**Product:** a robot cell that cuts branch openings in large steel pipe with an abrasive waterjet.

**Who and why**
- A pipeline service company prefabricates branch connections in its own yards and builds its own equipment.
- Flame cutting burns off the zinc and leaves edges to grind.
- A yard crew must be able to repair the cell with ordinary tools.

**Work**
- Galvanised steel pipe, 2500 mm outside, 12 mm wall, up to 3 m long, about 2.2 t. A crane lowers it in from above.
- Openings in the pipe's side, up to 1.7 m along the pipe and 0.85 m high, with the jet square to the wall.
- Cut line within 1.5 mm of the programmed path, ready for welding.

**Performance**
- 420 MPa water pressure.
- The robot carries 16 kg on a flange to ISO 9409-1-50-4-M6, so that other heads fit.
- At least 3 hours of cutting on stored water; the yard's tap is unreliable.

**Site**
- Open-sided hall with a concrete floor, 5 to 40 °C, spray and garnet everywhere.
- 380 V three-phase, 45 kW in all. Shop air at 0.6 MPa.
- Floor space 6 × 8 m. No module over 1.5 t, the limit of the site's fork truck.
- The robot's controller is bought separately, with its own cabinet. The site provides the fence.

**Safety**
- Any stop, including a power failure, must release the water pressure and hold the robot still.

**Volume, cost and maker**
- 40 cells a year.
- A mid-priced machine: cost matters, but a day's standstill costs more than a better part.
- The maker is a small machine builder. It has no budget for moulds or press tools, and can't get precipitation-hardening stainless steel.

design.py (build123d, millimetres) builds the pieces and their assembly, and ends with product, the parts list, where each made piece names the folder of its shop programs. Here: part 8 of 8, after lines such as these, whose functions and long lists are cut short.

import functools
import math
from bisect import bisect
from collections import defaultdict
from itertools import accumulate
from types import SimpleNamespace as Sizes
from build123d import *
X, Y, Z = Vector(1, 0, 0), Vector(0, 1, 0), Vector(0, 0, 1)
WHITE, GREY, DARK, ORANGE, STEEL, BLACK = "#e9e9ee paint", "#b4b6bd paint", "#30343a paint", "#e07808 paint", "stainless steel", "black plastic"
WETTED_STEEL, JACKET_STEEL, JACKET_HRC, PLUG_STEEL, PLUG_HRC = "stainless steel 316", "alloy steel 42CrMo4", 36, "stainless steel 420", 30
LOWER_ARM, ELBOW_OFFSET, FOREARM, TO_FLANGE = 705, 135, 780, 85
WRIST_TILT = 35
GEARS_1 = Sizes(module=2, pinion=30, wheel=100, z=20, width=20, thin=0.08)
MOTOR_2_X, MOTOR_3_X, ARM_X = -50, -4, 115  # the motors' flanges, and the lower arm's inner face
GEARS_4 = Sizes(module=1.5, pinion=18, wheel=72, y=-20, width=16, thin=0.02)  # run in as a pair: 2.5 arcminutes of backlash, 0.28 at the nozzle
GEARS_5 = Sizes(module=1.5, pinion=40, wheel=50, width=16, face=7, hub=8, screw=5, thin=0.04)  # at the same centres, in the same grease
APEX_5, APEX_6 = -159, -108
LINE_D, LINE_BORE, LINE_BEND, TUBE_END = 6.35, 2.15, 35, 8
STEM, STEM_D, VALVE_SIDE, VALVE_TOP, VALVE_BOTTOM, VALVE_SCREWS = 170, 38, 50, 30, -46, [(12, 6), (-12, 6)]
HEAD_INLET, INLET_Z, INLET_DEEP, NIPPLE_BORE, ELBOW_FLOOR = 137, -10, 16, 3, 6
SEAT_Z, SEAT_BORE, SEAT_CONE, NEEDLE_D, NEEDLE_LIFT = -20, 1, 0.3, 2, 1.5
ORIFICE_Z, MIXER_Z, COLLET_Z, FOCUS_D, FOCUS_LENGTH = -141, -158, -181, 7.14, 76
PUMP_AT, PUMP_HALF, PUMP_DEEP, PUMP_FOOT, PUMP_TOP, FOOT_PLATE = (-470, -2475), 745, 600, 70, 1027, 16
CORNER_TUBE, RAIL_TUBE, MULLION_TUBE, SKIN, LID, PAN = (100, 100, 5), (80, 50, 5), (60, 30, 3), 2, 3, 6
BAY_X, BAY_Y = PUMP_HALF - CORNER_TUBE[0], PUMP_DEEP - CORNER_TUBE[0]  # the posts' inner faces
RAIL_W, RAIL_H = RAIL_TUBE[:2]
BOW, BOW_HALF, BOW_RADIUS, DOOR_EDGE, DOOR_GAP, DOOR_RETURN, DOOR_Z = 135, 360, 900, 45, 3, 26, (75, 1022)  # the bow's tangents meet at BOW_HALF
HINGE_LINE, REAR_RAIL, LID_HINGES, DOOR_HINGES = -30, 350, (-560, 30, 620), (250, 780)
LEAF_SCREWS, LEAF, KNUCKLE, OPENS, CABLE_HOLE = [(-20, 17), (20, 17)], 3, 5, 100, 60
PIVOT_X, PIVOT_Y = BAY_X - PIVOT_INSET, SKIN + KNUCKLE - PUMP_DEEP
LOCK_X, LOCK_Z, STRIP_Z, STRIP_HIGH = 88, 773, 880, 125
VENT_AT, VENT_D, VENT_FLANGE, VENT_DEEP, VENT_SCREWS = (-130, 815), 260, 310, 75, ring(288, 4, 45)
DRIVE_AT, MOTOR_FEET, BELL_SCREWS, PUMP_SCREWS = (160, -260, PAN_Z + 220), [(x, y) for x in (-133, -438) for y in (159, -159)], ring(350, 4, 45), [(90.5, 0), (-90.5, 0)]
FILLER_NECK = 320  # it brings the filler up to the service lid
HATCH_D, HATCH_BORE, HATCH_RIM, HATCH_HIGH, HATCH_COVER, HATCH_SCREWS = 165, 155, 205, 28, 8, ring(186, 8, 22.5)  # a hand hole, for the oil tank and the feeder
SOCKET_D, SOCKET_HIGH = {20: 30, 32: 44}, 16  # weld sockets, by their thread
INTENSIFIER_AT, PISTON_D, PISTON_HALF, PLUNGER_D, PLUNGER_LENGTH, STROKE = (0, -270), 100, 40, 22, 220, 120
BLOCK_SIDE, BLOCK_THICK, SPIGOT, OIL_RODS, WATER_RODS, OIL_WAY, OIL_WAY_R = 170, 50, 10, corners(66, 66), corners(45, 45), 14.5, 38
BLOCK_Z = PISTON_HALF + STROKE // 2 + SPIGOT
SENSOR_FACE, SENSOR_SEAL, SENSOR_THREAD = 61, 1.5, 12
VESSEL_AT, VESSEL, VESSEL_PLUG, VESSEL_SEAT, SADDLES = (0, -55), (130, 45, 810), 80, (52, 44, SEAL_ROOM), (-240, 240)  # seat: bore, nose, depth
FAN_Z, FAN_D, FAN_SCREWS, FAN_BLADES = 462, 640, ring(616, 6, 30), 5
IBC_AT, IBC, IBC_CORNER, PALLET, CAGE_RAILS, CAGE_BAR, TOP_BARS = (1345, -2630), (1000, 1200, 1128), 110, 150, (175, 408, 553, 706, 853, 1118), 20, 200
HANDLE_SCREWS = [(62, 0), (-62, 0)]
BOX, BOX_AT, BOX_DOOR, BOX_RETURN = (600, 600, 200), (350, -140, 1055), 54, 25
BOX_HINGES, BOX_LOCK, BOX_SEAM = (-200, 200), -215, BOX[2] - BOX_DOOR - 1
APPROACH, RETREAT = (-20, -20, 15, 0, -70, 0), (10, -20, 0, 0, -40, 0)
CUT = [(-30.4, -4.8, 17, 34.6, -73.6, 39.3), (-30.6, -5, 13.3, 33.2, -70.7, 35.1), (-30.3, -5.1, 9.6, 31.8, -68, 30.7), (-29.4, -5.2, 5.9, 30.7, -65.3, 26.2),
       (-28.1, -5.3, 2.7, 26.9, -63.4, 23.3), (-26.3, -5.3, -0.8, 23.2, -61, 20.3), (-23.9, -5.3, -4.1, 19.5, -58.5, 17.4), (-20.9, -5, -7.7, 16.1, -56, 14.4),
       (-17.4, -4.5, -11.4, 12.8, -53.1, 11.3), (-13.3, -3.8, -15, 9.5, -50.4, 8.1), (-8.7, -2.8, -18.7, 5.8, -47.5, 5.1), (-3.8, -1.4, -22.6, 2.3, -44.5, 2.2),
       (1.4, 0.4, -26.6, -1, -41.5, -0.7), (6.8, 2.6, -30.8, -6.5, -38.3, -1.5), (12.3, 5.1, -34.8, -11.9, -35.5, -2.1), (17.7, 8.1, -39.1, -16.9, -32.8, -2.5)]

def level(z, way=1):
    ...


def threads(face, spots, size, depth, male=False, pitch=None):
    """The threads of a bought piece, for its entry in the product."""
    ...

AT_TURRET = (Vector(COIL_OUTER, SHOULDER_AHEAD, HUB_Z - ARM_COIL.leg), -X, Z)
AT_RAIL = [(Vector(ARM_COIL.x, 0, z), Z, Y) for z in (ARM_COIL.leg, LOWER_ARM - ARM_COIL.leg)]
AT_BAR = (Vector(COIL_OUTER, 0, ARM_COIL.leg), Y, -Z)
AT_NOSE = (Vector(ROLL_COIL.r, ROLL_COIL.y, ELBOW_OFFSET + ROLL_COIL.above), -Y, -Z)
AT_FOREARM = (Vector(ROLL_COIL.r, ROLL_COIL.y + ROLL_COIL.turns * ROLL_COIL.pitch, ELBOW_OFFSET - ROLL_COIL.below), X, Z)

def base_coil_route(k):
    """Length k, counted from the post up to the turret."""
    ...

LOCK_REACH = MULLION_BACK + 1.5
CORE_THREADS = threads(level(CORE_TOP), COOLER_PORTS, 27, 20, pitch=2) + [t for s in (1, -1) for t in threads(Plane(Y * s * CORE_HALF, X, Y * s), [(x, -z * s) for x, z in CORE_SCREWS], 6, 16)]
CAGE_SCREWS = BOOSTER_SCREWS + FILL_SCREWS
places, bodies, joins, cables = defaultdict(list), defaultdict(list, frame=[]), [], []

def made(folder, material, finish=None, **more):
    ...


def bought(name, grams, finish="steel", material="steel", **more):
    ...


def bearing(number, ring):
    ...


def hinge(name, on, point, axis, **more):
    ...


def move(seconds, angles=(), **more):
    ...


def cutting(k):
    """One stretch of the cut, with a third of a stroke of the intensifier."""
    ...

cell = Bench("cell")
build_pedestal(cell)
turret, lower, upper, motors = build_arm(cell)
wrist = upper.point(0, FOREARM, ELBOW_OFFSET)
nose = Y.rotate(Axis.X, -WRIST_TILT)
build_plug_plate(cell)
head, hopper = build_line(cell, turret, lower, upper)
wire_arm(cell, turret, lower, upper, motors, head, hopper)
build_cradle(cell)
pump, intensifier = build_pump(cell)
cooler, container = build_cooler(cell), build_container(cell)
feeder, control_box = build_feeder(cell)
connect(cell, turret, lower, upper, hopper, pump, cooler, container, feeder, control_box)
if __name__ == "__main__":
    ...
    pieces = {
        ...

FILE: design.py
        "Head body": made("head_body", PLUG_STEEL, STEEL, threads=threads(level(ORIFICE_Z + 21), [(0, 0)], 16, 18, pitch=1.5) + threads(level(COLLET_Z - 13, -1), [(0, 0)], 16, 10, pitch=1.5)),
        "Orifice": bought("ruby orifice 0.35 in its hardened mount, 14 x 5", 6, STEEL, "stainless steel 420"),
        "Mixing insert": bought("carbide mixing insert 12 x 12", 11, "steel", "tungsten carbide"),
        "Focusing tube": bought("carbide focusing tube 7.14 x 1.02 x 76", 28, "steel", "tungsten carbide"),
        "Collet": bought("slit clamping collet 7.14", 5, "brass", "brass"),
        "Nozzle nut": made("nozzle_nut", "stainless steel 303", STEEL, threads=threads(level(COLLET_Z - 3), [(0, 0)], 16, 9, True, 1.5)),
        "Garnet inlet": bought("hose nipple M8 to 8, wear lined", 10, STEEL, "stainless steel 304", threads=threads(level(0), [(0, 0)], 8, 10, True)),
        "Splash guard": bought("splash guard 70", 18, "#b9b4ac rubber", "rubber NR"),
        "Sill": made("sill", "mild steel S235", WHITE),
        "Cross sill": made("cross_sill", "mild steel S235", WHITE),
        "Cradle leg": made("cradle_leg", "mild steel S235", WHITE),
        "Beam": made("beam", "mild steel S235", WHITE),
        "Top rail": made("top_rail", "mild steel S235", WHITE),
        "Stake": made("stake", "mild steel S235", WHITE),
        "Stake cap": made("stake_cap", "mild steel S235", WHITE),
        "Chock": made("chock", "mild steel S235", WHITE),
        "Pipe": bought("galvanised steel pipe 2500 x 12, the workpiece", 2060000, "#7d8796 paint", prop=True),
        "Corner post": made("corner_post", "mild steel S235", WHITE),
        "Foot plate": made("foot_plate", "mild steel S235", WHITE, threads=threads(level(0), [(0, 0)], 16, FOOT_PLATE)),
        "Pump foot": bought("levelling foot M16 x 80", 420, "zinc steel", threads=threads(level(95), [(0, 0)], 16, 78, True)),
        "Side rail": made("side_rail", "mild steel S235", WHITE),
        "Long rail": made("long_rail", "mild steel S235", WHITE),
        "Lid rail": made("lid_rail", "mild steel S235", WHITE),
        "Floor pan": made("floor_pan", "mild steel S235", WHITE),
        "Motor beam": made("motor_beam", "mild steel S235", WHITE),
        "Partition": made("partition", "mild steel S235", WHITE),
        "Lower edge seal": bought("EPDM edge seal 11 x 14 for 5 sheet, 480 long", 60, "black rubber", "rubber EPDM"),
        "Upper edge seal": bought("EPDM edge seal 11 x 14 for 5 sheet, 327 long", 40, "black rubber", "rubber EPDM"),
        "Mullion": made("mullion", "mild steel S235", WHITE),
        "Mullion tie": made("mullion_tie", "mild steel S235", WHITE),
        "Pump motor": bought("induction motor IEC 200L B35, 380 V 37 kW 70 A, 1470 rpm", 185000, "#33507a paint", "cast iron", threads=threads(level(0), BELL_SCREWS, 16, 20)),
        "Pump motor rotor": bought("induction motor IEC 200L B35, 380 V 37 kW 70 A, 1470 rpm", 65000),
        "Jaw coupling": bought("jaw coupling size 55, bores 55 and 32", 5200),
        "Bell housing": bought("bell housing 400 x 204, SAE C", 9000, "aluminium", "aluminium", threads=threads(level(204), PUMP_SCREWS, 16, 24)),
        "Oil pump": bought("variable axial piston pump 71 cm3, 28 MPa, with relief valve", 28000, DARK, "cast iron"),
        "Oil pump shaft": bought("variable axial piston pump 71 cm3, 28 MPa, with relief valve", 7000),
        "Tank trough": made("tank_trough", "mild steel S235", GREY),
        "Tank end": made("tank_end", "mild steel S235", GREY),
        "Tank top": made("tank_top", "mild steel S235", GREY),
        "Tank baffle": made("tank_baffle", "mild steel S235", "steel"),
        "Suction pipe": made("suction_pipe", "mild steel S235", GREY),
        "Return filter": bought("tank-top oil return filter 120 L/min, 10 micron, with gasket and drop pipe", 1300, "aluminium", "aluminium"),
        "Hatch neck": bought("weld-in hand hole DN 150, with tapped flange", 1950, WHITE, "mild steel S235", threads=threads(level(HATCH_HIGH), HATCH_SCREWS, 8, 12)),
        "Hatch cap": bought("hand hole cover DN 150 with bonded gasket, 6 bar", 2040, WHITE),
        "Drain plug": bought("magnetic sealing plug M20 x 1.5", 80, "zinc steel", threads=threads(level(0), [(0, 0)], 20, 14, True, 1.5)),
        "Large port": bought("bulkhead fitting M32 x 1.5", 150, "blackened steel", "aluminium", threads=threads(level(0), [(0, 0)], 32, 14, True, 1.5)),
        "Small port": bought("bulkhead gland M20 x 1.5", 20, BLACK, "PA6", threads=threads(level(0), [(0, 0)], 20, 14, True, 1.5)),
        "Mains gland": bought("cable gland M40 x 1.5", 110, BLACK, "PA6", threads=threads(level(0), [(0, 0)], 40, 14, True, 1.5)),
        "Multiple gland": bought("cable gland M32 x 1.5 with a seal for seven cables of 5", 70, BLACK, "PA6", threads=threads(level(0), [(0, 0)], 32, 14, True, 1.5)),
        "Deck": made("deck", "mild steel S235", GREY),
        "Oil cylinder": made("oil_cylinder", "steel C45", DARK),
        "Piston": made("piston", "alloy steel 42CrMo4", "steel"),
        "Piston seal": bought("piston seal 100 x 89 x 6.3, PTFE ring on an NBR O-ring, 40 MPa", 14, "black rubber", "rubber NBR"),
        "Guide band": bought("split piston guide band 100 x 97 x 9.5, bronze-filled PTFE tape", 13, "#8a6a3c plastic", "PTFE", flexible=True),
        "Plunger": bought("ceramic plunger 22 x 228 with steel ferrule M24 x 1.5", 500, "white plastic", "ceramic", threads=threads(level(PISTON_HALF), [(0, 0)], 24, 17, True, 1.5)),
        "End block": made("end_block", "steel C45", DARK, threads=threads(level(BLOCK_Z + BLOCK_THICK), WATER_RODS, 20, 32)),
        "Spigot O-ring": bought("O-ring 95 x 3", 3, "black rubber", "rubber NBR"),
        "Seal housing": made("seal_housing", "stainless steel 420", STEEL),
        "Housing O-ring": bought("O-ring 45 x 3", 1, "black rubber", "rubber NBR"),
        "Guide sleeve": made("guide_sleeve", "phosphor bronze", "bronze"),
        "Rod seal": bought("rod seal 22 x 30 x 10", 4, "blue rubber", "TPU"),
        "Stroke sensor": bought("pressure-proof proximity switch M12 x 1, range 1.5 mm, 24 V", 60, "nickel", "stainless steel 304", threads=threads(level(0), [(0, 0)], 12, SENSOR_THREAD, True, 1)),
        "Bonded seal": bought("bonded sealing washer M12, steel with NBR lip, 35 MPa", 2, "zinc steel"),
        "Oil tie rod": bought("stud DIN 976 M16 x 360, class 10.9", 480, "blackened steel", threads=threads(level(2 * (BLOCK_Z + BLOCK_THICK + 20)), [(0, 0)], 16, 2 * (BLOCK_Z + BLOCK_THICK + 20), True)),
        "Water tie rod": bought("stud M20 x 300, class 12.9", 730, "blackened steel", threads=threads(level(300), [(0, 0)], 20, 50, True) + threads(level(30), [(0, 0)], 20, 30, True)),
        "Water cylinder": made("water_cylinder", JACKET_STEEL, DARK),
        "Cylinder liner": made("cylinder_liner", WETTED_STEEL, STEEL),
        "Pressure seal": bought("high-pressure seal 22 x 30 x 10, 420 MPa", 3, "white plastic", "TPU"),
        "Backup ring": made("backup_ring", "phosphor bronze", "bronze"),
        "Check body": made("check_body", PLUG_STEEL, STEEL),
        "End cap": made("end_cap", "alloy steel 42CrMo4", DARK),
        "Outlet check valve": bought("outlet check valve M20 x 1.5, 420 MPa", 250, STEEL, "stainless steel 316", threads=threads(level(0), [(0, 0)], 20, 23, True, 1.5)),
        "Inlet check valve": bought("inlet check poppet 20 with hollow screw M8, 420 MPa", 16, STEEL, "stainless steel 420", threads=threads(level(0), [(0, 0)], 8, 8, True)),
        "Feed adapter": bought("hose adapter M14 x 1.5", 130, STEEL, "stainless steel 316", threads=threads(level(0), [(0, 0)], 14, 15, True, 1.5)),
        "Manifold": made("manifold", "steel C45", DARK),
        "Port O-ring": bought("O-ring 18 x 2.8", 1, "black rubber", "rubber NBR"),
        "Port plug": bought("sealing plug M16 x 1.5", 40, "zinc steel", threads=threads(level(0), [(0, 0)], 16, 11, True, 1.5)),
        "Hose adapter": bought("hose adapter M27 x 2 with face seal, 19 bore, 40 MPa, yellow zinc", 200, "brass", threads=threads(level(0), [(0, 0)], 27, 15, True, 2)),
        "Reversing valve": bought("pilot-operated 4/3 valve ISO 4401-07, 24 V 30 W, 31 MPa", 6500, "#33507a paint", "cast iron"),
        "Attenuator": made("attenuator", JACKET_STEEL, DARK, threads=[t for way in (1, -1) for t in threads(level(way * VESSEL[2] / 2, way), [(0, 0)], 64, VESSEL_PLUG - 6, pitch=2)]),
        "Attenuator liner": made("attenuator_liner", WETTED_STEEL, STEEL),
        "Attenuator plug": made("attenuator_plug", PLUG_STEEL, STEEL, threads=threads(level(-4), [(0, 0)], 64, VESSEL_PLUG - 12, True, 2)),
        "Plug seal": bought("high-pressure seal 44 x 52 x 10, 420 MPa", 6, "white plastic", "TPU"),
        "Plug backup ring": made("plug_backup_ring", "phosphor bronze", "bronze"),
        "Line adapter": bought("high-pressure adapter M20 x 1.5, 420 MPa", 130, STEEL, "stainless steel 316", threads=threads(level(0), [(0, 0)], 20, 23, True, 1.5)),
        "Line tee": bought("high-pressure tee M20 x 1.5 to two 3/8 in tubes, 420 MPa", 520, STEEL, "stainless steel 316", threads=threads(level(0), [(0, 0)], 20, 23, True, 1.5)),
        "Saddle clamp": bought("pipe clamp DIN 3015, 130", 700, "green plastic", "PP"),
        "Water filter": bought("water filter housing 10 in, with cartridge", 1400, "#2c62b5 plastic", "PP"),
        "Feed switch": bought("pressure switch for water, 0.1 to 1 MPa, 24 V", 300, STEEL, "stainless steel 304"),
        "Bleed valve": bought("high-pressure bleed valve, normally open, shut by air at 0.6 MPa through its pilot valve, 24 V 8 W, with pressure transducer", 2600, STEEL, "stainless steel 316"),
        "Main breaker": bought("moulded-case circuit breaker 400 V 100 A, with rotary drive", 1800, "grey plastic", "PA6"),
        "Isolator handle": bought("lockable rotary handle with shaft, for the breaker, M22 x 1.5", 260, "#c01818 plastic", "PA6", threads=threads(level(0), [(0, 0)], 22, 14, True, 1.5)),
        "Operator panel": bought("operator terminal 24 V 7 W with pressure display, start, stop and reset keys, M22 x 1.5", 420, BLACK, "PC", threads=threads(level(0), [(0, 0)], 22, 14, True, 1.5)),
        "Soft starter": bought("soft starter with contactor and overload relay, 400 V 37 kW 75 A", 5200, "grey plastic", "PA6"),
        "Control supply": bought("power supply 400 V to 24 V 10 A, fused", 900, "aluminium", "aluminium"),
        "Safety relay": bought("two-channel safety relay 24 V 3 W", 300, "yellow plastic", "PA6"),
        "Pump controller": bought("PLC 24 V 10 W, 14 inputs, 10 outputs", 500, "grey plastic", "PA6"),
        "Auxiliary starter": bought("three motor-protection breakers 400 V 1.6 A with contactors", 1650, "grey plastic", "PA6"),
        "Earth bar": bought("protective earth terminal block, 35 mm2, bonded through its foot", 150, "#8ab82a plastic", "PA6"),
        "Service panel": made("service_panel", "steel DC01", WHITE),
        "Stop panel": made("stop_panel", "steel DC01", WHITE),
        "Side panel": made("side_panel", "steel DC01", WHITE),
        "Cabinet fan": bought("axial fan 250 with two finger guards, external rotor motor 380 V 115 W, 1700 m3/h", 1900, "black paint"),
        "Cabinet impeller": bought("axial fan 250 with two finger guards, external rotor motor 380 V 115 W, 1700 m3/h", 900, "black paint"),
        "Rear panel": made("rear_panel", "steel DC01", WHITE),
        "Side window": made("side_window", "acrylic", BLACK),
        "Stop housing": bought("emergency stop button, two contacts, 24 V", 90, "#e3c81e plastic", "PA6", threads=threads(level(0), [(0, 0)], 22, 14, True, 1.5)),
        "Stop button": bought("emergency stop button, two contacts, 24 V", 40, "#c01818 plastic", "PA6"),
        "Left door": made("left_door", "steel DC01", WHITE),
        "Right door": made("right_door", "steel DC01", WHITE),
        "Window": made("window", "acrylic", BLACK),
        "Lock body": bought("quarter-turn cam lock M20 x 1.5, long", 90, "#cfc83a paint", "zinc", threads=threads(level(0), [(0, 0)], 20, 14, True, 1.5)),
        "Lock cam": bought("quarter-turn cam lock M20 x 1.5, long", 55, "zinc steel", threads=threads(level(-LOCK_REACH - 2.5, -1), [(0, 0)], 5, 12)),
        "Lock tongue": bought("quarter-turn cam lock M20 x 1.5, long", 35, "zinc steel"),
        "Hinge leaf": bought("torque hinge 64 x 52, 10 N m, with stop", 70, "#6a6c72 paint", "stainless steel 304"),
        "Hinge flap": bought("torque hinge 64 x 52, 10 N m, with stop", 50, "#6a6c72 paint", "stainless steel 304"),
        "Door leaf": bought("concealed weld-on torque hinge 64, 3 N m, with stop", 110, "zinc steel", "mild steel S235"),
        "Door flap": bought("concealed weld-on torque hinge 64, 3 N m, with stop", 55, "zinc steel", "mild steel S235"),
        "Rear lid": made("rear_lid", "mild steel S235", GREY),
        "Service lid": made("service_lid", "aluminium 5052-H32", GREY),
        "Hinge strip": made("hinge_strip", "aluminium 5052-H32", GREY),
        "Front lid": made("front_lid", "aluminium 5052-H32", GREY),
        "Mast": made("mast", "mild steel S235", GREY),
        "Mast plug": bought("soft tube end plug 50", 12, "grey plastic", "TPE"),
        "Cable bush": bought("cable grommet for hole 60", 14, "black rubber", "rubber EPDM"),
        "Press nut M5": {"bought": "CLINCH M5"},
        "Grip knob": bought("taper knob 40 x 56 with stud M5 x 8", 55, BLACK, "PA6", threads=threads(level(0), [(0, 0)], 5, 8, True)),
        "Clamping knob": bought("knob 54 with stud M5 x 8", 50, BLACK, "PA6", threads=threads(level(0), [(0, 0)], 5, 8, True)),
        "Earth stud": bought("flanged weld stud M6 x 15 with ring terminal and two nuts", 12, "copper", "mild steel S235"),
        "Earth screw": bought("earth screw M6 x 12 with two ring terminals and a toothed washer", 8, "copper", threads=threads(level(0), [(0, 0)], 6, 8, True)),
        "Filler neck": made("filler_neck", "aluminium 6061-T6", "aluminium", threads=threads(level(-3), [(0, 0)], 32, 11, True, 1.5) + threads(level(FILLER_NECK), [(0, 0)], 32, 17, pitch=1.5)),
        "Filler breather": bought("oil filler with breather, level switch and thermostat, M32 x 1.5, 24 V", 350, BLACK, "PA6", threads=threads(level(0), [(0, 0)], 32, 14, True, 1.5)),
        "Stand side": made("stand_side", "mild steel S235", WHITE),
        "Stand end": made("stand_end", "mild steel S235", WHITE),
        "Stand pad": made("stand_pad", "mild steel S235", WHITE, threads=threads(level(0), [(0, 0)], 10, 10)),
        "Stand upright": made("stand_upright", "mild steel S235", WHITE),
        "Cooler foot": bought("levelling foot M10 x 70", 300, "zinc steel", threads=threads(level(85), [(0, 0)], 10, 68, True)),
        "Cooler case": made("cooler_case", "mild steel S235", ORANGE),
        "Cooler bottom": made("cooler_bottom", "mild steel S235", ORANGE),
        "Cooler top": made("cooler_top", "mild steel S235", ORANGE),
        "Cooler core": bought("plate-and-bar oil cooler core 850 x 700 x 135, 15 kW", 34000, "black paint", "aluminium", threads=CORE_THREADS),
        "Fan guard": bought("axial fan 560 with guard, external rotor motor 380 V 550 W", 9000, "black paint"),
        "Impeller": bought("axial fan 560 with guard, external rotor motor 380 V 550 W", 5000, "black paint"),
        "Pallet": bought("IBC 1000 L", 19000, "zinc steel"),
        "Bottle": bought("IBC 1000 L", 16000, "#d3d4dc plastic", "HDPE"),
        "Cage": bought("IBC 1000 L", 22000, "zinc steel", threads=threads(level(IBC[2]), CAGE_SCREWS, 6, 14)),
        "Filler cap": bought("IBC 1000 L", 250, "#d01818 plastic", "HDPE"),
        "Drain valve": bought("IBC 1000 L", 300, "grey plastic", "PP"),
        "Drain handle": bought("IBC 1000 L", 30, "#b01818 plastic", "PP"),
        "Booster plate": made("booster_plate", "stainless steel 304", STEEL),
        "Booster pump": bought("booster pump 380 V 370 W, 5 bar, with crimped fittings", 9000, "#b7c3dc paint", "cast iron"),
        "Standpipe": made("standpipe", "stainless steel 304", STEEL),
        "Fill pipe": bought("PVC pipe 32 with two clips", 260, "white plastic", "PVC"),
        "Fill valve": bought("PVC ball valve 32", 180, "#62c3a8 plastic", "PVC"),
        "Inlet filter": bought("inline strainer 100 mesh, 32", 700, "#d9c463 plastic", "PVC"),
        "Feeder shell": made("feeder_shell", "mild steel S235", WHITE),
        "Cone": made("cone", "steel DC01", WHITE),
        "Outlet valve": bought("garnet pinch valve M32 x 1.5, air operated", 1900, "brass", "brass", threads=threads(level(0), [(0, 0)], 32, 14, True, 1.5)),
        "Filling valve": bought("pop-up filling valve M32 x 1.5", 900, "zinc steel", threads=threads(level(0), [(0, 0)], 32, 14, True, 1.5)),
        "Feeder leg": made("feeder_leg", "mild steel S235", WHITE),
        "Leg plate": made("leg_plate", "mild steel S235", WHITE),
        "Weld socket": bought("weld socket M20 x 1.5", 90, WHITE, "mild steel S235", threads=threads(level(SOCKET_HIGH), [(0, 0)], 20, 22, pitch=1.5)),
        "Large weld socket": bought("weld socket M32 x 1.5", 180, WHITE, "mild steel S235", threads=threads(level(SOCKET_HIGH), [(0, 0)], 32, 22, pitch=1.5)),
        "Relief valve": bought("air relief valve 0.4 MPa with lever, M20 x 1.5", 380, "#3c8cc8 paint", "brass", threads=threads(level(0), [(0, 0)], 20, 14, True, 1.5)),
        "Relief lever": bought("air relief valve 0.4 MPa with lever, M20 x 1.5", 30, "#c87c50 plastic", "PA6"),
        "Air regulator": bought("air regulator 0.3 MPa with gauge, M20 x 1.5", 450, BLACK, "aluminium", threads=threads(level(0), [(0, 0)], 20, 14, True, 1.5)),
        "Valve island": bought("air valve island, two 3/2 valves 24 V 2 W, 0.6 MPa", 450, "aluminium", "aluminium"),
        "Control box": made("control_box", "aluminium 5052-H32", "#b9bdcc paint"),
        "Box bracket": made("box_bracket", "mild steel S235", WHITE),
        "Box roof": made("box_roof", "aluminium 5052-H32", "#b9bdcc paint"),
        "Box floor": made("box_floor", "aluminium 5052-H32", "#b9bdcc paint"),
        "Box plate": made("box_plate", "aluminium 5052-H32", "#b9bdcc paint"),
        "Box door": made("box_door", "aluminium 5052-H32", "#b9bdcc paint"),
        "Sieve": made("sieve", "stainless steel 304", STEEL),
        "Sieve mesh": bought("woven wire mesh ISO 9044, aperture 0.5, wire 0.25, disc 580", 280, STEEL, "stainless steel 304"),
        "Feeder lid": made("feeder_lid", "steel DC01", "#d01414 paint"),
        "Lid handle": bought("bridge handle 124, M6", 80, BLACK, "PA6", threads=threads(level(0, -1), HANDLE_SCREWS, 6, 14)),
        "Bearing 608 inner ring": bearing(608, "inner"),
        "Bearing 608 outer ring": bearing(608, "outer"),
        "Bearing 6000 inner ring": bearing(6000, "inner"),
        "Bearing 6000 outer ring": bearing(6000, "outer"),
        "Bearing 6002 inner ring": bearing(6002, "inner"),
        "Bearing 6002 outer ring": bearing(6002, "outer"),
        "Bearing 6012 inner ring": bearing(6012, "inner"),
        "Bearing 6012 outer ring": bearing(6012, "outer"),
        "Bearing 6204 inner ring": bearing(6204, "inner"),
        "Bearing 6204 outer ring": bearing(6204, "outer"),
        "Bearing 6205 inner ring": bearing(6205, "inner"),
        "Bearing 6205 outer ring": bearing(6205, "outer"),
        "Bearing 6808 inner ring": bearing(6808, "inner"),
        "Bearing 6808 outer ring": bearing(6808, "outer"),
        "Bearing 6900 inner ring": bearing(6900, "inner"),
        "Bearing 6900 outer ring": bearing(6900, "outer"),
        "Bearing 6903 inner ring": bearing(6903, "inner"),
        "Bearing 6903 outer ring": bearing(6903, "outer"),
        "Bolt M16x40": {"bought": "ISO4017 M16x40"},
        "Button screw M4x8": {"bought": "ISO7380 M4x8"},
        "Button screw M5x8": {"bought": "ISO7380 M5x8"},
        "Button screw M5x12": {"bought": "ISO7380 M5x12"},
        "Button screw M6x12": {"bought": "ISO7380 M6x12"},
        "Dowel 4x12": {"bought": "ISO2338 4x12"},
        "Dowel 6x16": {"bought": "ISO2338 6x16"},
        "Dowel 10x32": {"bought": "ISO2338 10x32"},
        "Diamond pin 12x24": bought("diamond locating pin 12 m6 x 24, hardened", 16),
        "Nut M10": {"bought": "ISO4032 M10"},
        "Nut M16": {"bought": "ISO4032 M16"},
        "Nut M20": {"bought": "ISO4032 M20"},
        "Panel nut M20": bought("panel nut M20 x 1.5", 9, "nickel", "brass", threads=threads(level(5), [(0, 0)], 20, 5, pitch=1.5)),
        "Panel nut M22": bought("panel nut M22 x 1.5", 11, "nickel", "brass", threads=threads(level(5), [(0, 0)], 22, 5, pitch=1.5)),
        "Panel nut M32": bought("panel nut M32 x 1.5", 23, "nickel", "brass", threads=threads(level(5), [(0, 0)], 32, 5, pitch=1.5)),
        "Panel nut M40": bought("panel nut M40 x 1.5", 38, "nickel", "brass", threads=threads(level(5), [(0, 0)], 40, 5, pitch=1.5)),
        "Screw M2x20": {"bought": "ISO4762 M2x20"},
        "Screw M2.5x8": {"bought": "ISO4762 M2.5x8"},
        "Screw M2.5x30": {"bought": "ISO4762 M2.5x30"},
        "Screw M3x6": {"bought": "ISO4762 M3x6"},
        "Screw M3x16": {"bought": "ISO4762 M3x16"},
        "Screw M3x30": {"bought": "ISO4762 M3x30"},
        "Screw M4x12": {"bought": "ISO4762 M4x12"},
        "Screw M4x16": {"bought": "ISO4762 M4x16"},
        "Screw M4x30": {"bought": "ISO4762 M4x30"},
        "Screw M4x45": {"bought": "ISO4762 M4x45"},
        "Screw M5x12": {"bought": "ISO4762 M5x12"},
        "Screw M5x16": {"bought": "ISO4762 M5x16"},
        "Screw M5x25": {"bought": "ISO4762 M5x25"},
        "Screw M5x45": {"bought": "ISO4762 M5x45"},
        "Screw M6x16": {"bought": "ISO4762 M6x16"},
        "Screw M6x25": {"bought": "ISO4762 M6x25"},
        "Screw M6x30": {"bought": "ISO4762 M6x30"},
        "Screw M6x65": {"bought": "ISO4762 M6x65"},
        "Screw M6x80": {"bought": "ISO4762 M6x80"},
        "Screw M8x20": {"bought": "ISO4762 M8x20"},
        "Screw M8x35": {"bought": "ISO4762 M8x35"},
        "Screw M8x40": {"bought": "ISO4762 M8x40"},
        "Screw M8x120": {"bought": "ISO4762 M8x120"},
        "Screw M10x35": {"bought": "ISO4762 M10x35"},
        "Screw M10x60": {"bought": "ISO4762 M10x60"},
        "Screw M10x90": {"bought": "ISO4762 M10x90"},
        "Screw M10x160": {"bought": "ISO4762 M10x160"},
        "Screw M12x25": {"bought": "ISO4762 M12x25"},
        "Screw M16x55": {"bought": "ISO4762 M16x55"},
        "Set screw M3x10": {"bought": "ISO4026 M3x10"},
        "Set screw M4x5": {"bought": "ISO4026 M4x5"},
    }

    product = {
        "name": "Waterjet cutting robot cell",
        "yearly": 40,
        "pieces": pieces,
        "bodies": bodies,
        # A bearing ring under "press" is drawn at its nominal size: the shafts are ground to k5
        # Every screw and set screw of the arm has threadlocker, and its covers and flanges lie on liquid gasket
        "joins": joins,
        "joints": [
            hinge("turret", "frame", turret.point(0, 0, 0), Z, range=[-180, 180]),
            hinge("shoulder", "turret", lower.point(ARM_X, 0, 0), -X, range=[-100, 155]),  # the arm's own range; past 120 the base coil is in its way, and the controller keeps it clear
            hinge("elbow", "shoulder", upper.point(ARM_X, 0, 0), -X, range=[-180, 75]),
            hinge("roll", "elbow", upper.point(0, 140, ELBOW_OFFSET), Y, range=[-200, 200]),
            hinge("bend", "roll", wrist, -X, range=[-120 - WRIST_TILT, 120 - WRIST_TILT]),
            hinge("flange", "bend", wrist + nose * 60, nose, range=[-400, 400]),
            hinge("centre wheel", "turret", turret.point(0, 0, 0), Z),
            hinge("rotor 1", "turret", motors[0].point(0, 0, -70), Z),
            hinge("rotor 2", "turret", motors[1].point(0, 0, -70), -X),
            hinge("rotor 3", "elbow", motors[2].point(0, 0, -70), -X),
            hinge("pinion 4", "elbow", motors[3].point(0, 0, 45), Y),
            hinge("rotor 4", "elbow", motors[3].point(0, 0, -40), Y),
            hinge("wave 5", "roll", wrist + X * 55, X),
            hinge("cross 5", "roll", wrist + (45, APEX_5, 0), X),
            hinge("shaft 5", "roll", upper.point(0, 300, ELBOW_OFFSET), -Y),
            hinge("rotor 5", "elbow", motors[4].point(0, 0, -40), -Y),
            hinge("wave 6", "bend", wrist + nose * 42, nose),
            hinge("bevel 6", "bend", wrist - X * 45, -X),
            hinge("cross 6", "roll", wrist + (-45, APEX_6, 0), -X),
            hinge("shaft 6", "roll", upper.point(0, 300, ELBOW_OFFSET), -Y),
            {"name": "needle", "type": "slide", "on": "flange", "moves": "needle", "at": head.point(0, 0, VALVE_TOP), "axis": Z, "range": [0, NEEDLE_LIFT]},
            hinge("pump drive", "frame", pump.point(*DRIVE_AT), X),
            {"name": "piston", "type": "slide", "on": "frame", "moves": "piston", "at": intensifier.point(0, 0, 0), "axis": -X, "range": [-STROKE / 2, STROKE / 2]},
            hinge("lid", "frame", pump.point(LID_HINGES[1], HINGE_LINE, PUMP_TOP + LID + KNUCKLE), -X, range=[0, OPENS], holds_by=["Hinge leaf-2", "Hinge flap-2"]),
            *(joint for side, name in ((-1, "left"), (1, "right")) for joint in (
                hinge(name + " door", "frame", pump.point(side * PIVOT_X, PIVOT_Y, DOOR_HINGES[0]), Z * side, range=[0, OPENS], after={name + " lock": 90}, holds_by=[f"Door leaf-{2 + side}", f"Door flap-{2 + side}"]),
                hinge(name + " lock", name + " door", pump.point(side * LOCK_X, -PUMP_DEEP - BOW, LOCK_Z), Y, holds_by=[f"Lock body-{(3 + side) // 2}", f"Lock cam-{(3 + side) // 2}"]))),
            hinge("box door", "frame", control_box.point(BOX[0] / 2 + KNUCKLE, BOX_HINGES[1], BOX_SEAM), Z, range=[0, OPENS], after={"box lock": 90}, holds_by=["Hinge leaf-4", "Hinge flap-4"]),
            hinge("box lock", "box door", control_box.point(BOX_LOCK, 0, BOX[2]), -X, holds_by=["Lock body-3", "Lock cam-3"]),
            hinge("fan", "frame", cooler.point(0, 0, FAN_Z), X),
            hinge("cabinet fan", "frame", pump.point(BAY_X + RAIL_W - VENT_DEEP / 2, *VENT_AT), X),
        ],
        "couples": [
            {"follows": "centre wheel", "drive": "turret", "ratio": 36, "between": ["Reducer 1 input-1", "Reducer 1 carrier-1"], "unit": True},
            {"follows": "rotor 1", "drive": "centre wheel", "ratio": -GEARS_1.wheel / GEARS_1.pinion, "between": ["Turret pinion-1", "Centre wheel-1"]},
            {"follows": "rotor 2", "drive": "shoulder", "ratio": 121, "between": ["Reducer 2 input gear-1", "Reducer 2 output-1"], "unit": True},
            {"follows": "rotor 3", "drive": "elbow", "ratio": -121, "between": ["Reducer 3 input gear-1", "Reducer 3 output-1"], "unit": True},
            {"follows": "pinion 4", "drive": "roll", "ratio": -GEARS_4.wheel / GEARS_4.pinion, "between": ["Roll pinion-1", "Roll wheel-1"]},
            {"follows": "rotor 4", "drive": "pinion 4", "ratio": 15, "between": ["Gearhead input-1", "Gearhead output-1"], "unit": True},
            {"follows": "wave 5", "drive": "bend", "ratio": 50, "between": ["Bend wave generator-1", "Bend reducer output-1"], "unit": True},
            {"follows": "cross 5", "drive": "wave 5", "between": ["Pulley-1", "Pulley-2"], "belt": "Bend belt-1"},
            {"follows": "shaft 5", "drive": "cross 5", "ratio": -1, "between": ["Hollow mitre gear-1", "Mitre gear-3"]},
            {"follows": "rotor 5", "drive": "shaft 5", "ratio": -GEARS_5.wheel / GEARS_5.pinion, "between": ["Bend pinion-1", "Bend wheel-1"]},
            {"follows": "wave 6", "drive": "flange", "ratio": -50, "between": ["Flange wave generator-1", "Flange reducer output-1"], "unit": True},
            {"follows": "bevel 6", "drive": "wave 6", "ratio": -1, "between": ["Mitre gear-5", "Mitre gear-2"]},
            {"follows": "cross 6", "drive": "bevel 6", "between": ["Pulley-3", "Pulley-4"], "belt": "Flange belt-1"},
            {"follows": "shaft 6", "drive": "cross 6", "ratio": -1, "between": ["Mitre gear-1", "Mitre gear-4"]},
        ],
        "drives": [
            # Rated: the motor's torque through its ratio at 80%, or the reducer's own rating where that is less
            # At these speeds motors 1 to 3 run at 3000 rpm or just under, and motors 4 to 6 at 3600, 3750 and 3750
            {"joint": "turret", "by": ["Large stator-1", "Large rotor-1"], "rated": 900, "peak": 1000, "speed": 150, "brake": True},
            {"joint": "shoulder", "by": ["Large stator-2", "Large rotor-2"], "rated": 1000, "peak": 1500, "speed": 148, "brake": True},
            {"joint": "elbow", "by": ["Large stator-3", "Large rotor-3"], "rated": 410, "peak": 700, "speed": 148, "brake": True},
            {"joint": "roll", "by": ["Small stator-1", "Small rotor-1"], "rated": 60, "peak": 140, "speed": 360, "brake": True},
            # Motor 5 also turns with the roll, and motor 6 with both roll and bend; the controller makes up for it
            {"joint": "bend", "by": ["Small stator-2", "Small rotor-2"], "rated": 33, "peak": 73, "speed": 360, "brake": True, "with": "roll"},
            {"joint": "flange", "by": ["Small stator-3", "Small rotor-3"], "rated": 21, "peak": 44, "speed": 450, "brake": True, "with": "roll"},
            # Air at 0.6 MPa on the piston, against the actuator's spring of 1800 N
            {"joint": "needle", "by": ["Valve actuator-1", "Actuator piston-1"], "rated": 2270, "peak": 2270, "speed": 30},
            {"joint": "pump drive", "by": ["Pump motor-1", "Pump motor rotor-1"], "rated": 240, "peak": 550, "speed": 8820},
            # Oil at 22.5 MPa, 23.5 at most, drives the piston, and 78 L/min move it; the valve reverses it at the sensors, before it meets the end blocks
            {"joint": "piston", "by": ["Oil cylinder-1", "Piston-1"], "rated": 168000, "peak": 176000, "speed": 175},
            {"joint": "fan", "by": ["Fan guard-1", "Impeller-1"], "rated": 3.8, "peak": 8, "speed": 8300},
            {"joint": "cabinet fan", "by": ["Cabinet fan-1", "Cabinet impeller-1"], "rated": 0.27, "peak": 0.6, "speed": 15000},
        ],
        "stops": [
            {"joint": "needle", "at": 0, "between": ["Needle-1", "Valve seat-1"]},
            {"joint": "needle", "at": NEEDLE_LIFT, "between": ["Actuator piston-1", "Valve actuator-1"]},
            {"joint": "piston", "at": STROKE / 2, "between": ["Piston-1", "End block-1"]},
            {"joint": "piston", "at": -STROKE / 2, "between": ["Piston-1", "End block-2"]},
            {"joint": "lid", "at": OPENS, "between": ["Hinge flap-2", "Hinge leaf-2"]},
            {"joint": "left door", "at": OPENS, "between": ["Door flap-1", "Door leaf-1"]},
            {"joint": "right door", "at": OPENS, "between": ["Door flap-3", "Door leaf-3"]},
            {"joint": "box door", "at": OPENS, "between": ["Hinge flap-4", "Hinge leaf-4"]},
        ],
        # The coils are pressure tube that flexes as axes 1 to 4 turn; the swivels of axes 5 and 6 turn without limit
        # At the far ends of the ranges the four coils are bent to 100, 290, 340 and 370 MPa, against a yield of 700; each then asks under 10 N m of its drive
        "springs": [
            {"copy": "Base coil-1", "from": ["frame", base_coil_route(2)[0]], "to": ["turret", turret.point(AT_TURRET[0] - X * TUBE_END)]},
            {"copy": "Arm coil-1", "from": ["turret", turret.point(AT_TURRET[0] + Z * TUBE_END)], "to": ["shoulder", lower.point(AT_RAIL[0][0] - Z * TUBE_END)]},
            {"copy": "Arm coil-2", "from": ["shoulder", lower.point(AT_RAIL[1][0] + Z * TUBE_END)], "to": ["elbow", upper.point(AT_BAR[0] - Z * TUBE_END)]},
            {"copy": "Roll coil-1", "from": ["elbow", upper.point(AT_NOSE[0] - Z * TUBE_END)], "to": ["roll", upper.point(AT_FOREARM[0] + Z * TUBE_END)]},
        ],

        # 380 V 50 Hz, 80 A, from the mains cable (4 x 25 mm2) through the main breaker, whose lockable handle is outside: soft starter to the pump motor (70 A, 4 x 25 mm2);
        #   auxiliary starter to the cooler's fan (1.3 A), the cabinet's fan (0.25 A) and the booster (1 A).
        # Every motor's cable has an earth core; the earth bar bonds the frame, and a wire each door and panel.
        # 24 V 10 A from the control supply: safety relay, pump controller, operator panel, both starters' coils, the reversing valve's two solenoids (1.3 A, in turn),
        #   the bleed valve's pilot (0.3 A), two stroke sensors, the oil probe and the feed switch;
        #   by one cable to the feeder's controller, and from there to the valve island and, up the arm, to the metering valve and the level sensor.
        # Shop air at 0.6 MPa goes to the bleed valve's pilot, to the feeder's regulator and to the valve island, which works the pinch valve and, by way of the metering valve, the head's actuator.
        # The stop button opens both channels of the safety relay, which drops the starter's contactor, lets the bleed valve open, and by its own cable stops the arm's controller.
        # The oil probe and the feed switch open on hot oil, low oil or low feed pressure; the pump controller then stops the motor and lets the bleed valve open.
        # The operator panel starts, stops and resets the pump, and shows its pressure, which is set at the oil pump's regulator. The arm's controller calls for jet and garnet by a signal cable to the pump controller.
        # The arm's controller has a cabinet of its own; its cables end at the two sockets of the plug plate, and carry for each axis the drive's three phases, protective earth, 24 V and 5 V:
        #   motors 1 to 3: 400 V, 6 A, 13 A at peak; brake 24 V 0.75 A; encoder 5 V; one hybrid cable each, through the sleeve of axis 1;
        #   motors 4 to 6: 400 V, 1.1 A, 3.3 A at peak; brake 24 V 0.3 A; encoder 5 V; one trunk through the lower arm to the socket of the motor cover, and a lead each.
        # In each motor three wires run from the socket to the winding, an earth wire to its own screw in the rear shield, and a sheathed lead each to brake and encoder.
        # Earth wires bond base, plug plate, lower arm and pedestal; turret and arm housing are bonded through their motors' bare flanges.
        # The encoder board feeds the six encoders from 5 V; by a wire of its own its lithium cell, 3.6 V, keeps their turn counters alive when the controller is off, 0.1 mA each.
        # The site adds a fence, whose gate lies in the stop circuit, and a shield in the pipe that stops the spent jet
        "cables": cables,
        "order": cell.steps,
        "tools": [{"on": "Tool flange-1", "at": wrist + nose * TO_FLANGE, "payload_kg": 16}],
        # The pedestal and the feeder are anchored to the floor, and the other modules stand free on it
        "stands": False,
        "mounted": [f"Anchor-{k + 1}" for k in range(len(places["Anchor"]))],
        # The motor plate is screwed to the arm housing first, and the dowel holes are then reamed through both
        "tolerances": {"together": [["Arm housing", "Motor plate"]]},
        "show": [move(0.7, APPROACH), move(0.6, CUT[0], piston=STROKE / 2), move(0.1, needle=NEEDLE_LIFT), *map(cutting, range(1, len(CUT))),
                 move(0.1, needle=0), move(0.5, RETREAT), move(0.6, [0] * 6, piston=0)],
        "spec": {
            "grams": 2300000,
            "volts": 380,
            "watts": 45000,
            "mates": [["Tool flange-1", "PCD 50"]],
            "flows": [{"of": "water", "bar": 3600, "in": head.point(HEAD_INLET - 10, 0, INLET_Z), "out": head.point(0, 0, MIXER_Z - FOCUS_LENGTH + 1),
                       "open": {"needle": NEEDLE_LIFT}, "shut": {"needle": 0}, "bore": 0.35}],
            "loads": [{"in": "Attenuator-1", "bar": 4200}, {"in": "Water cylinder-1", "bar": 4200}, {"in": "Oil cylinder-1", "bar": 235}, {"in": "Feeder shell-1", "bar": 4}],
        },
    }
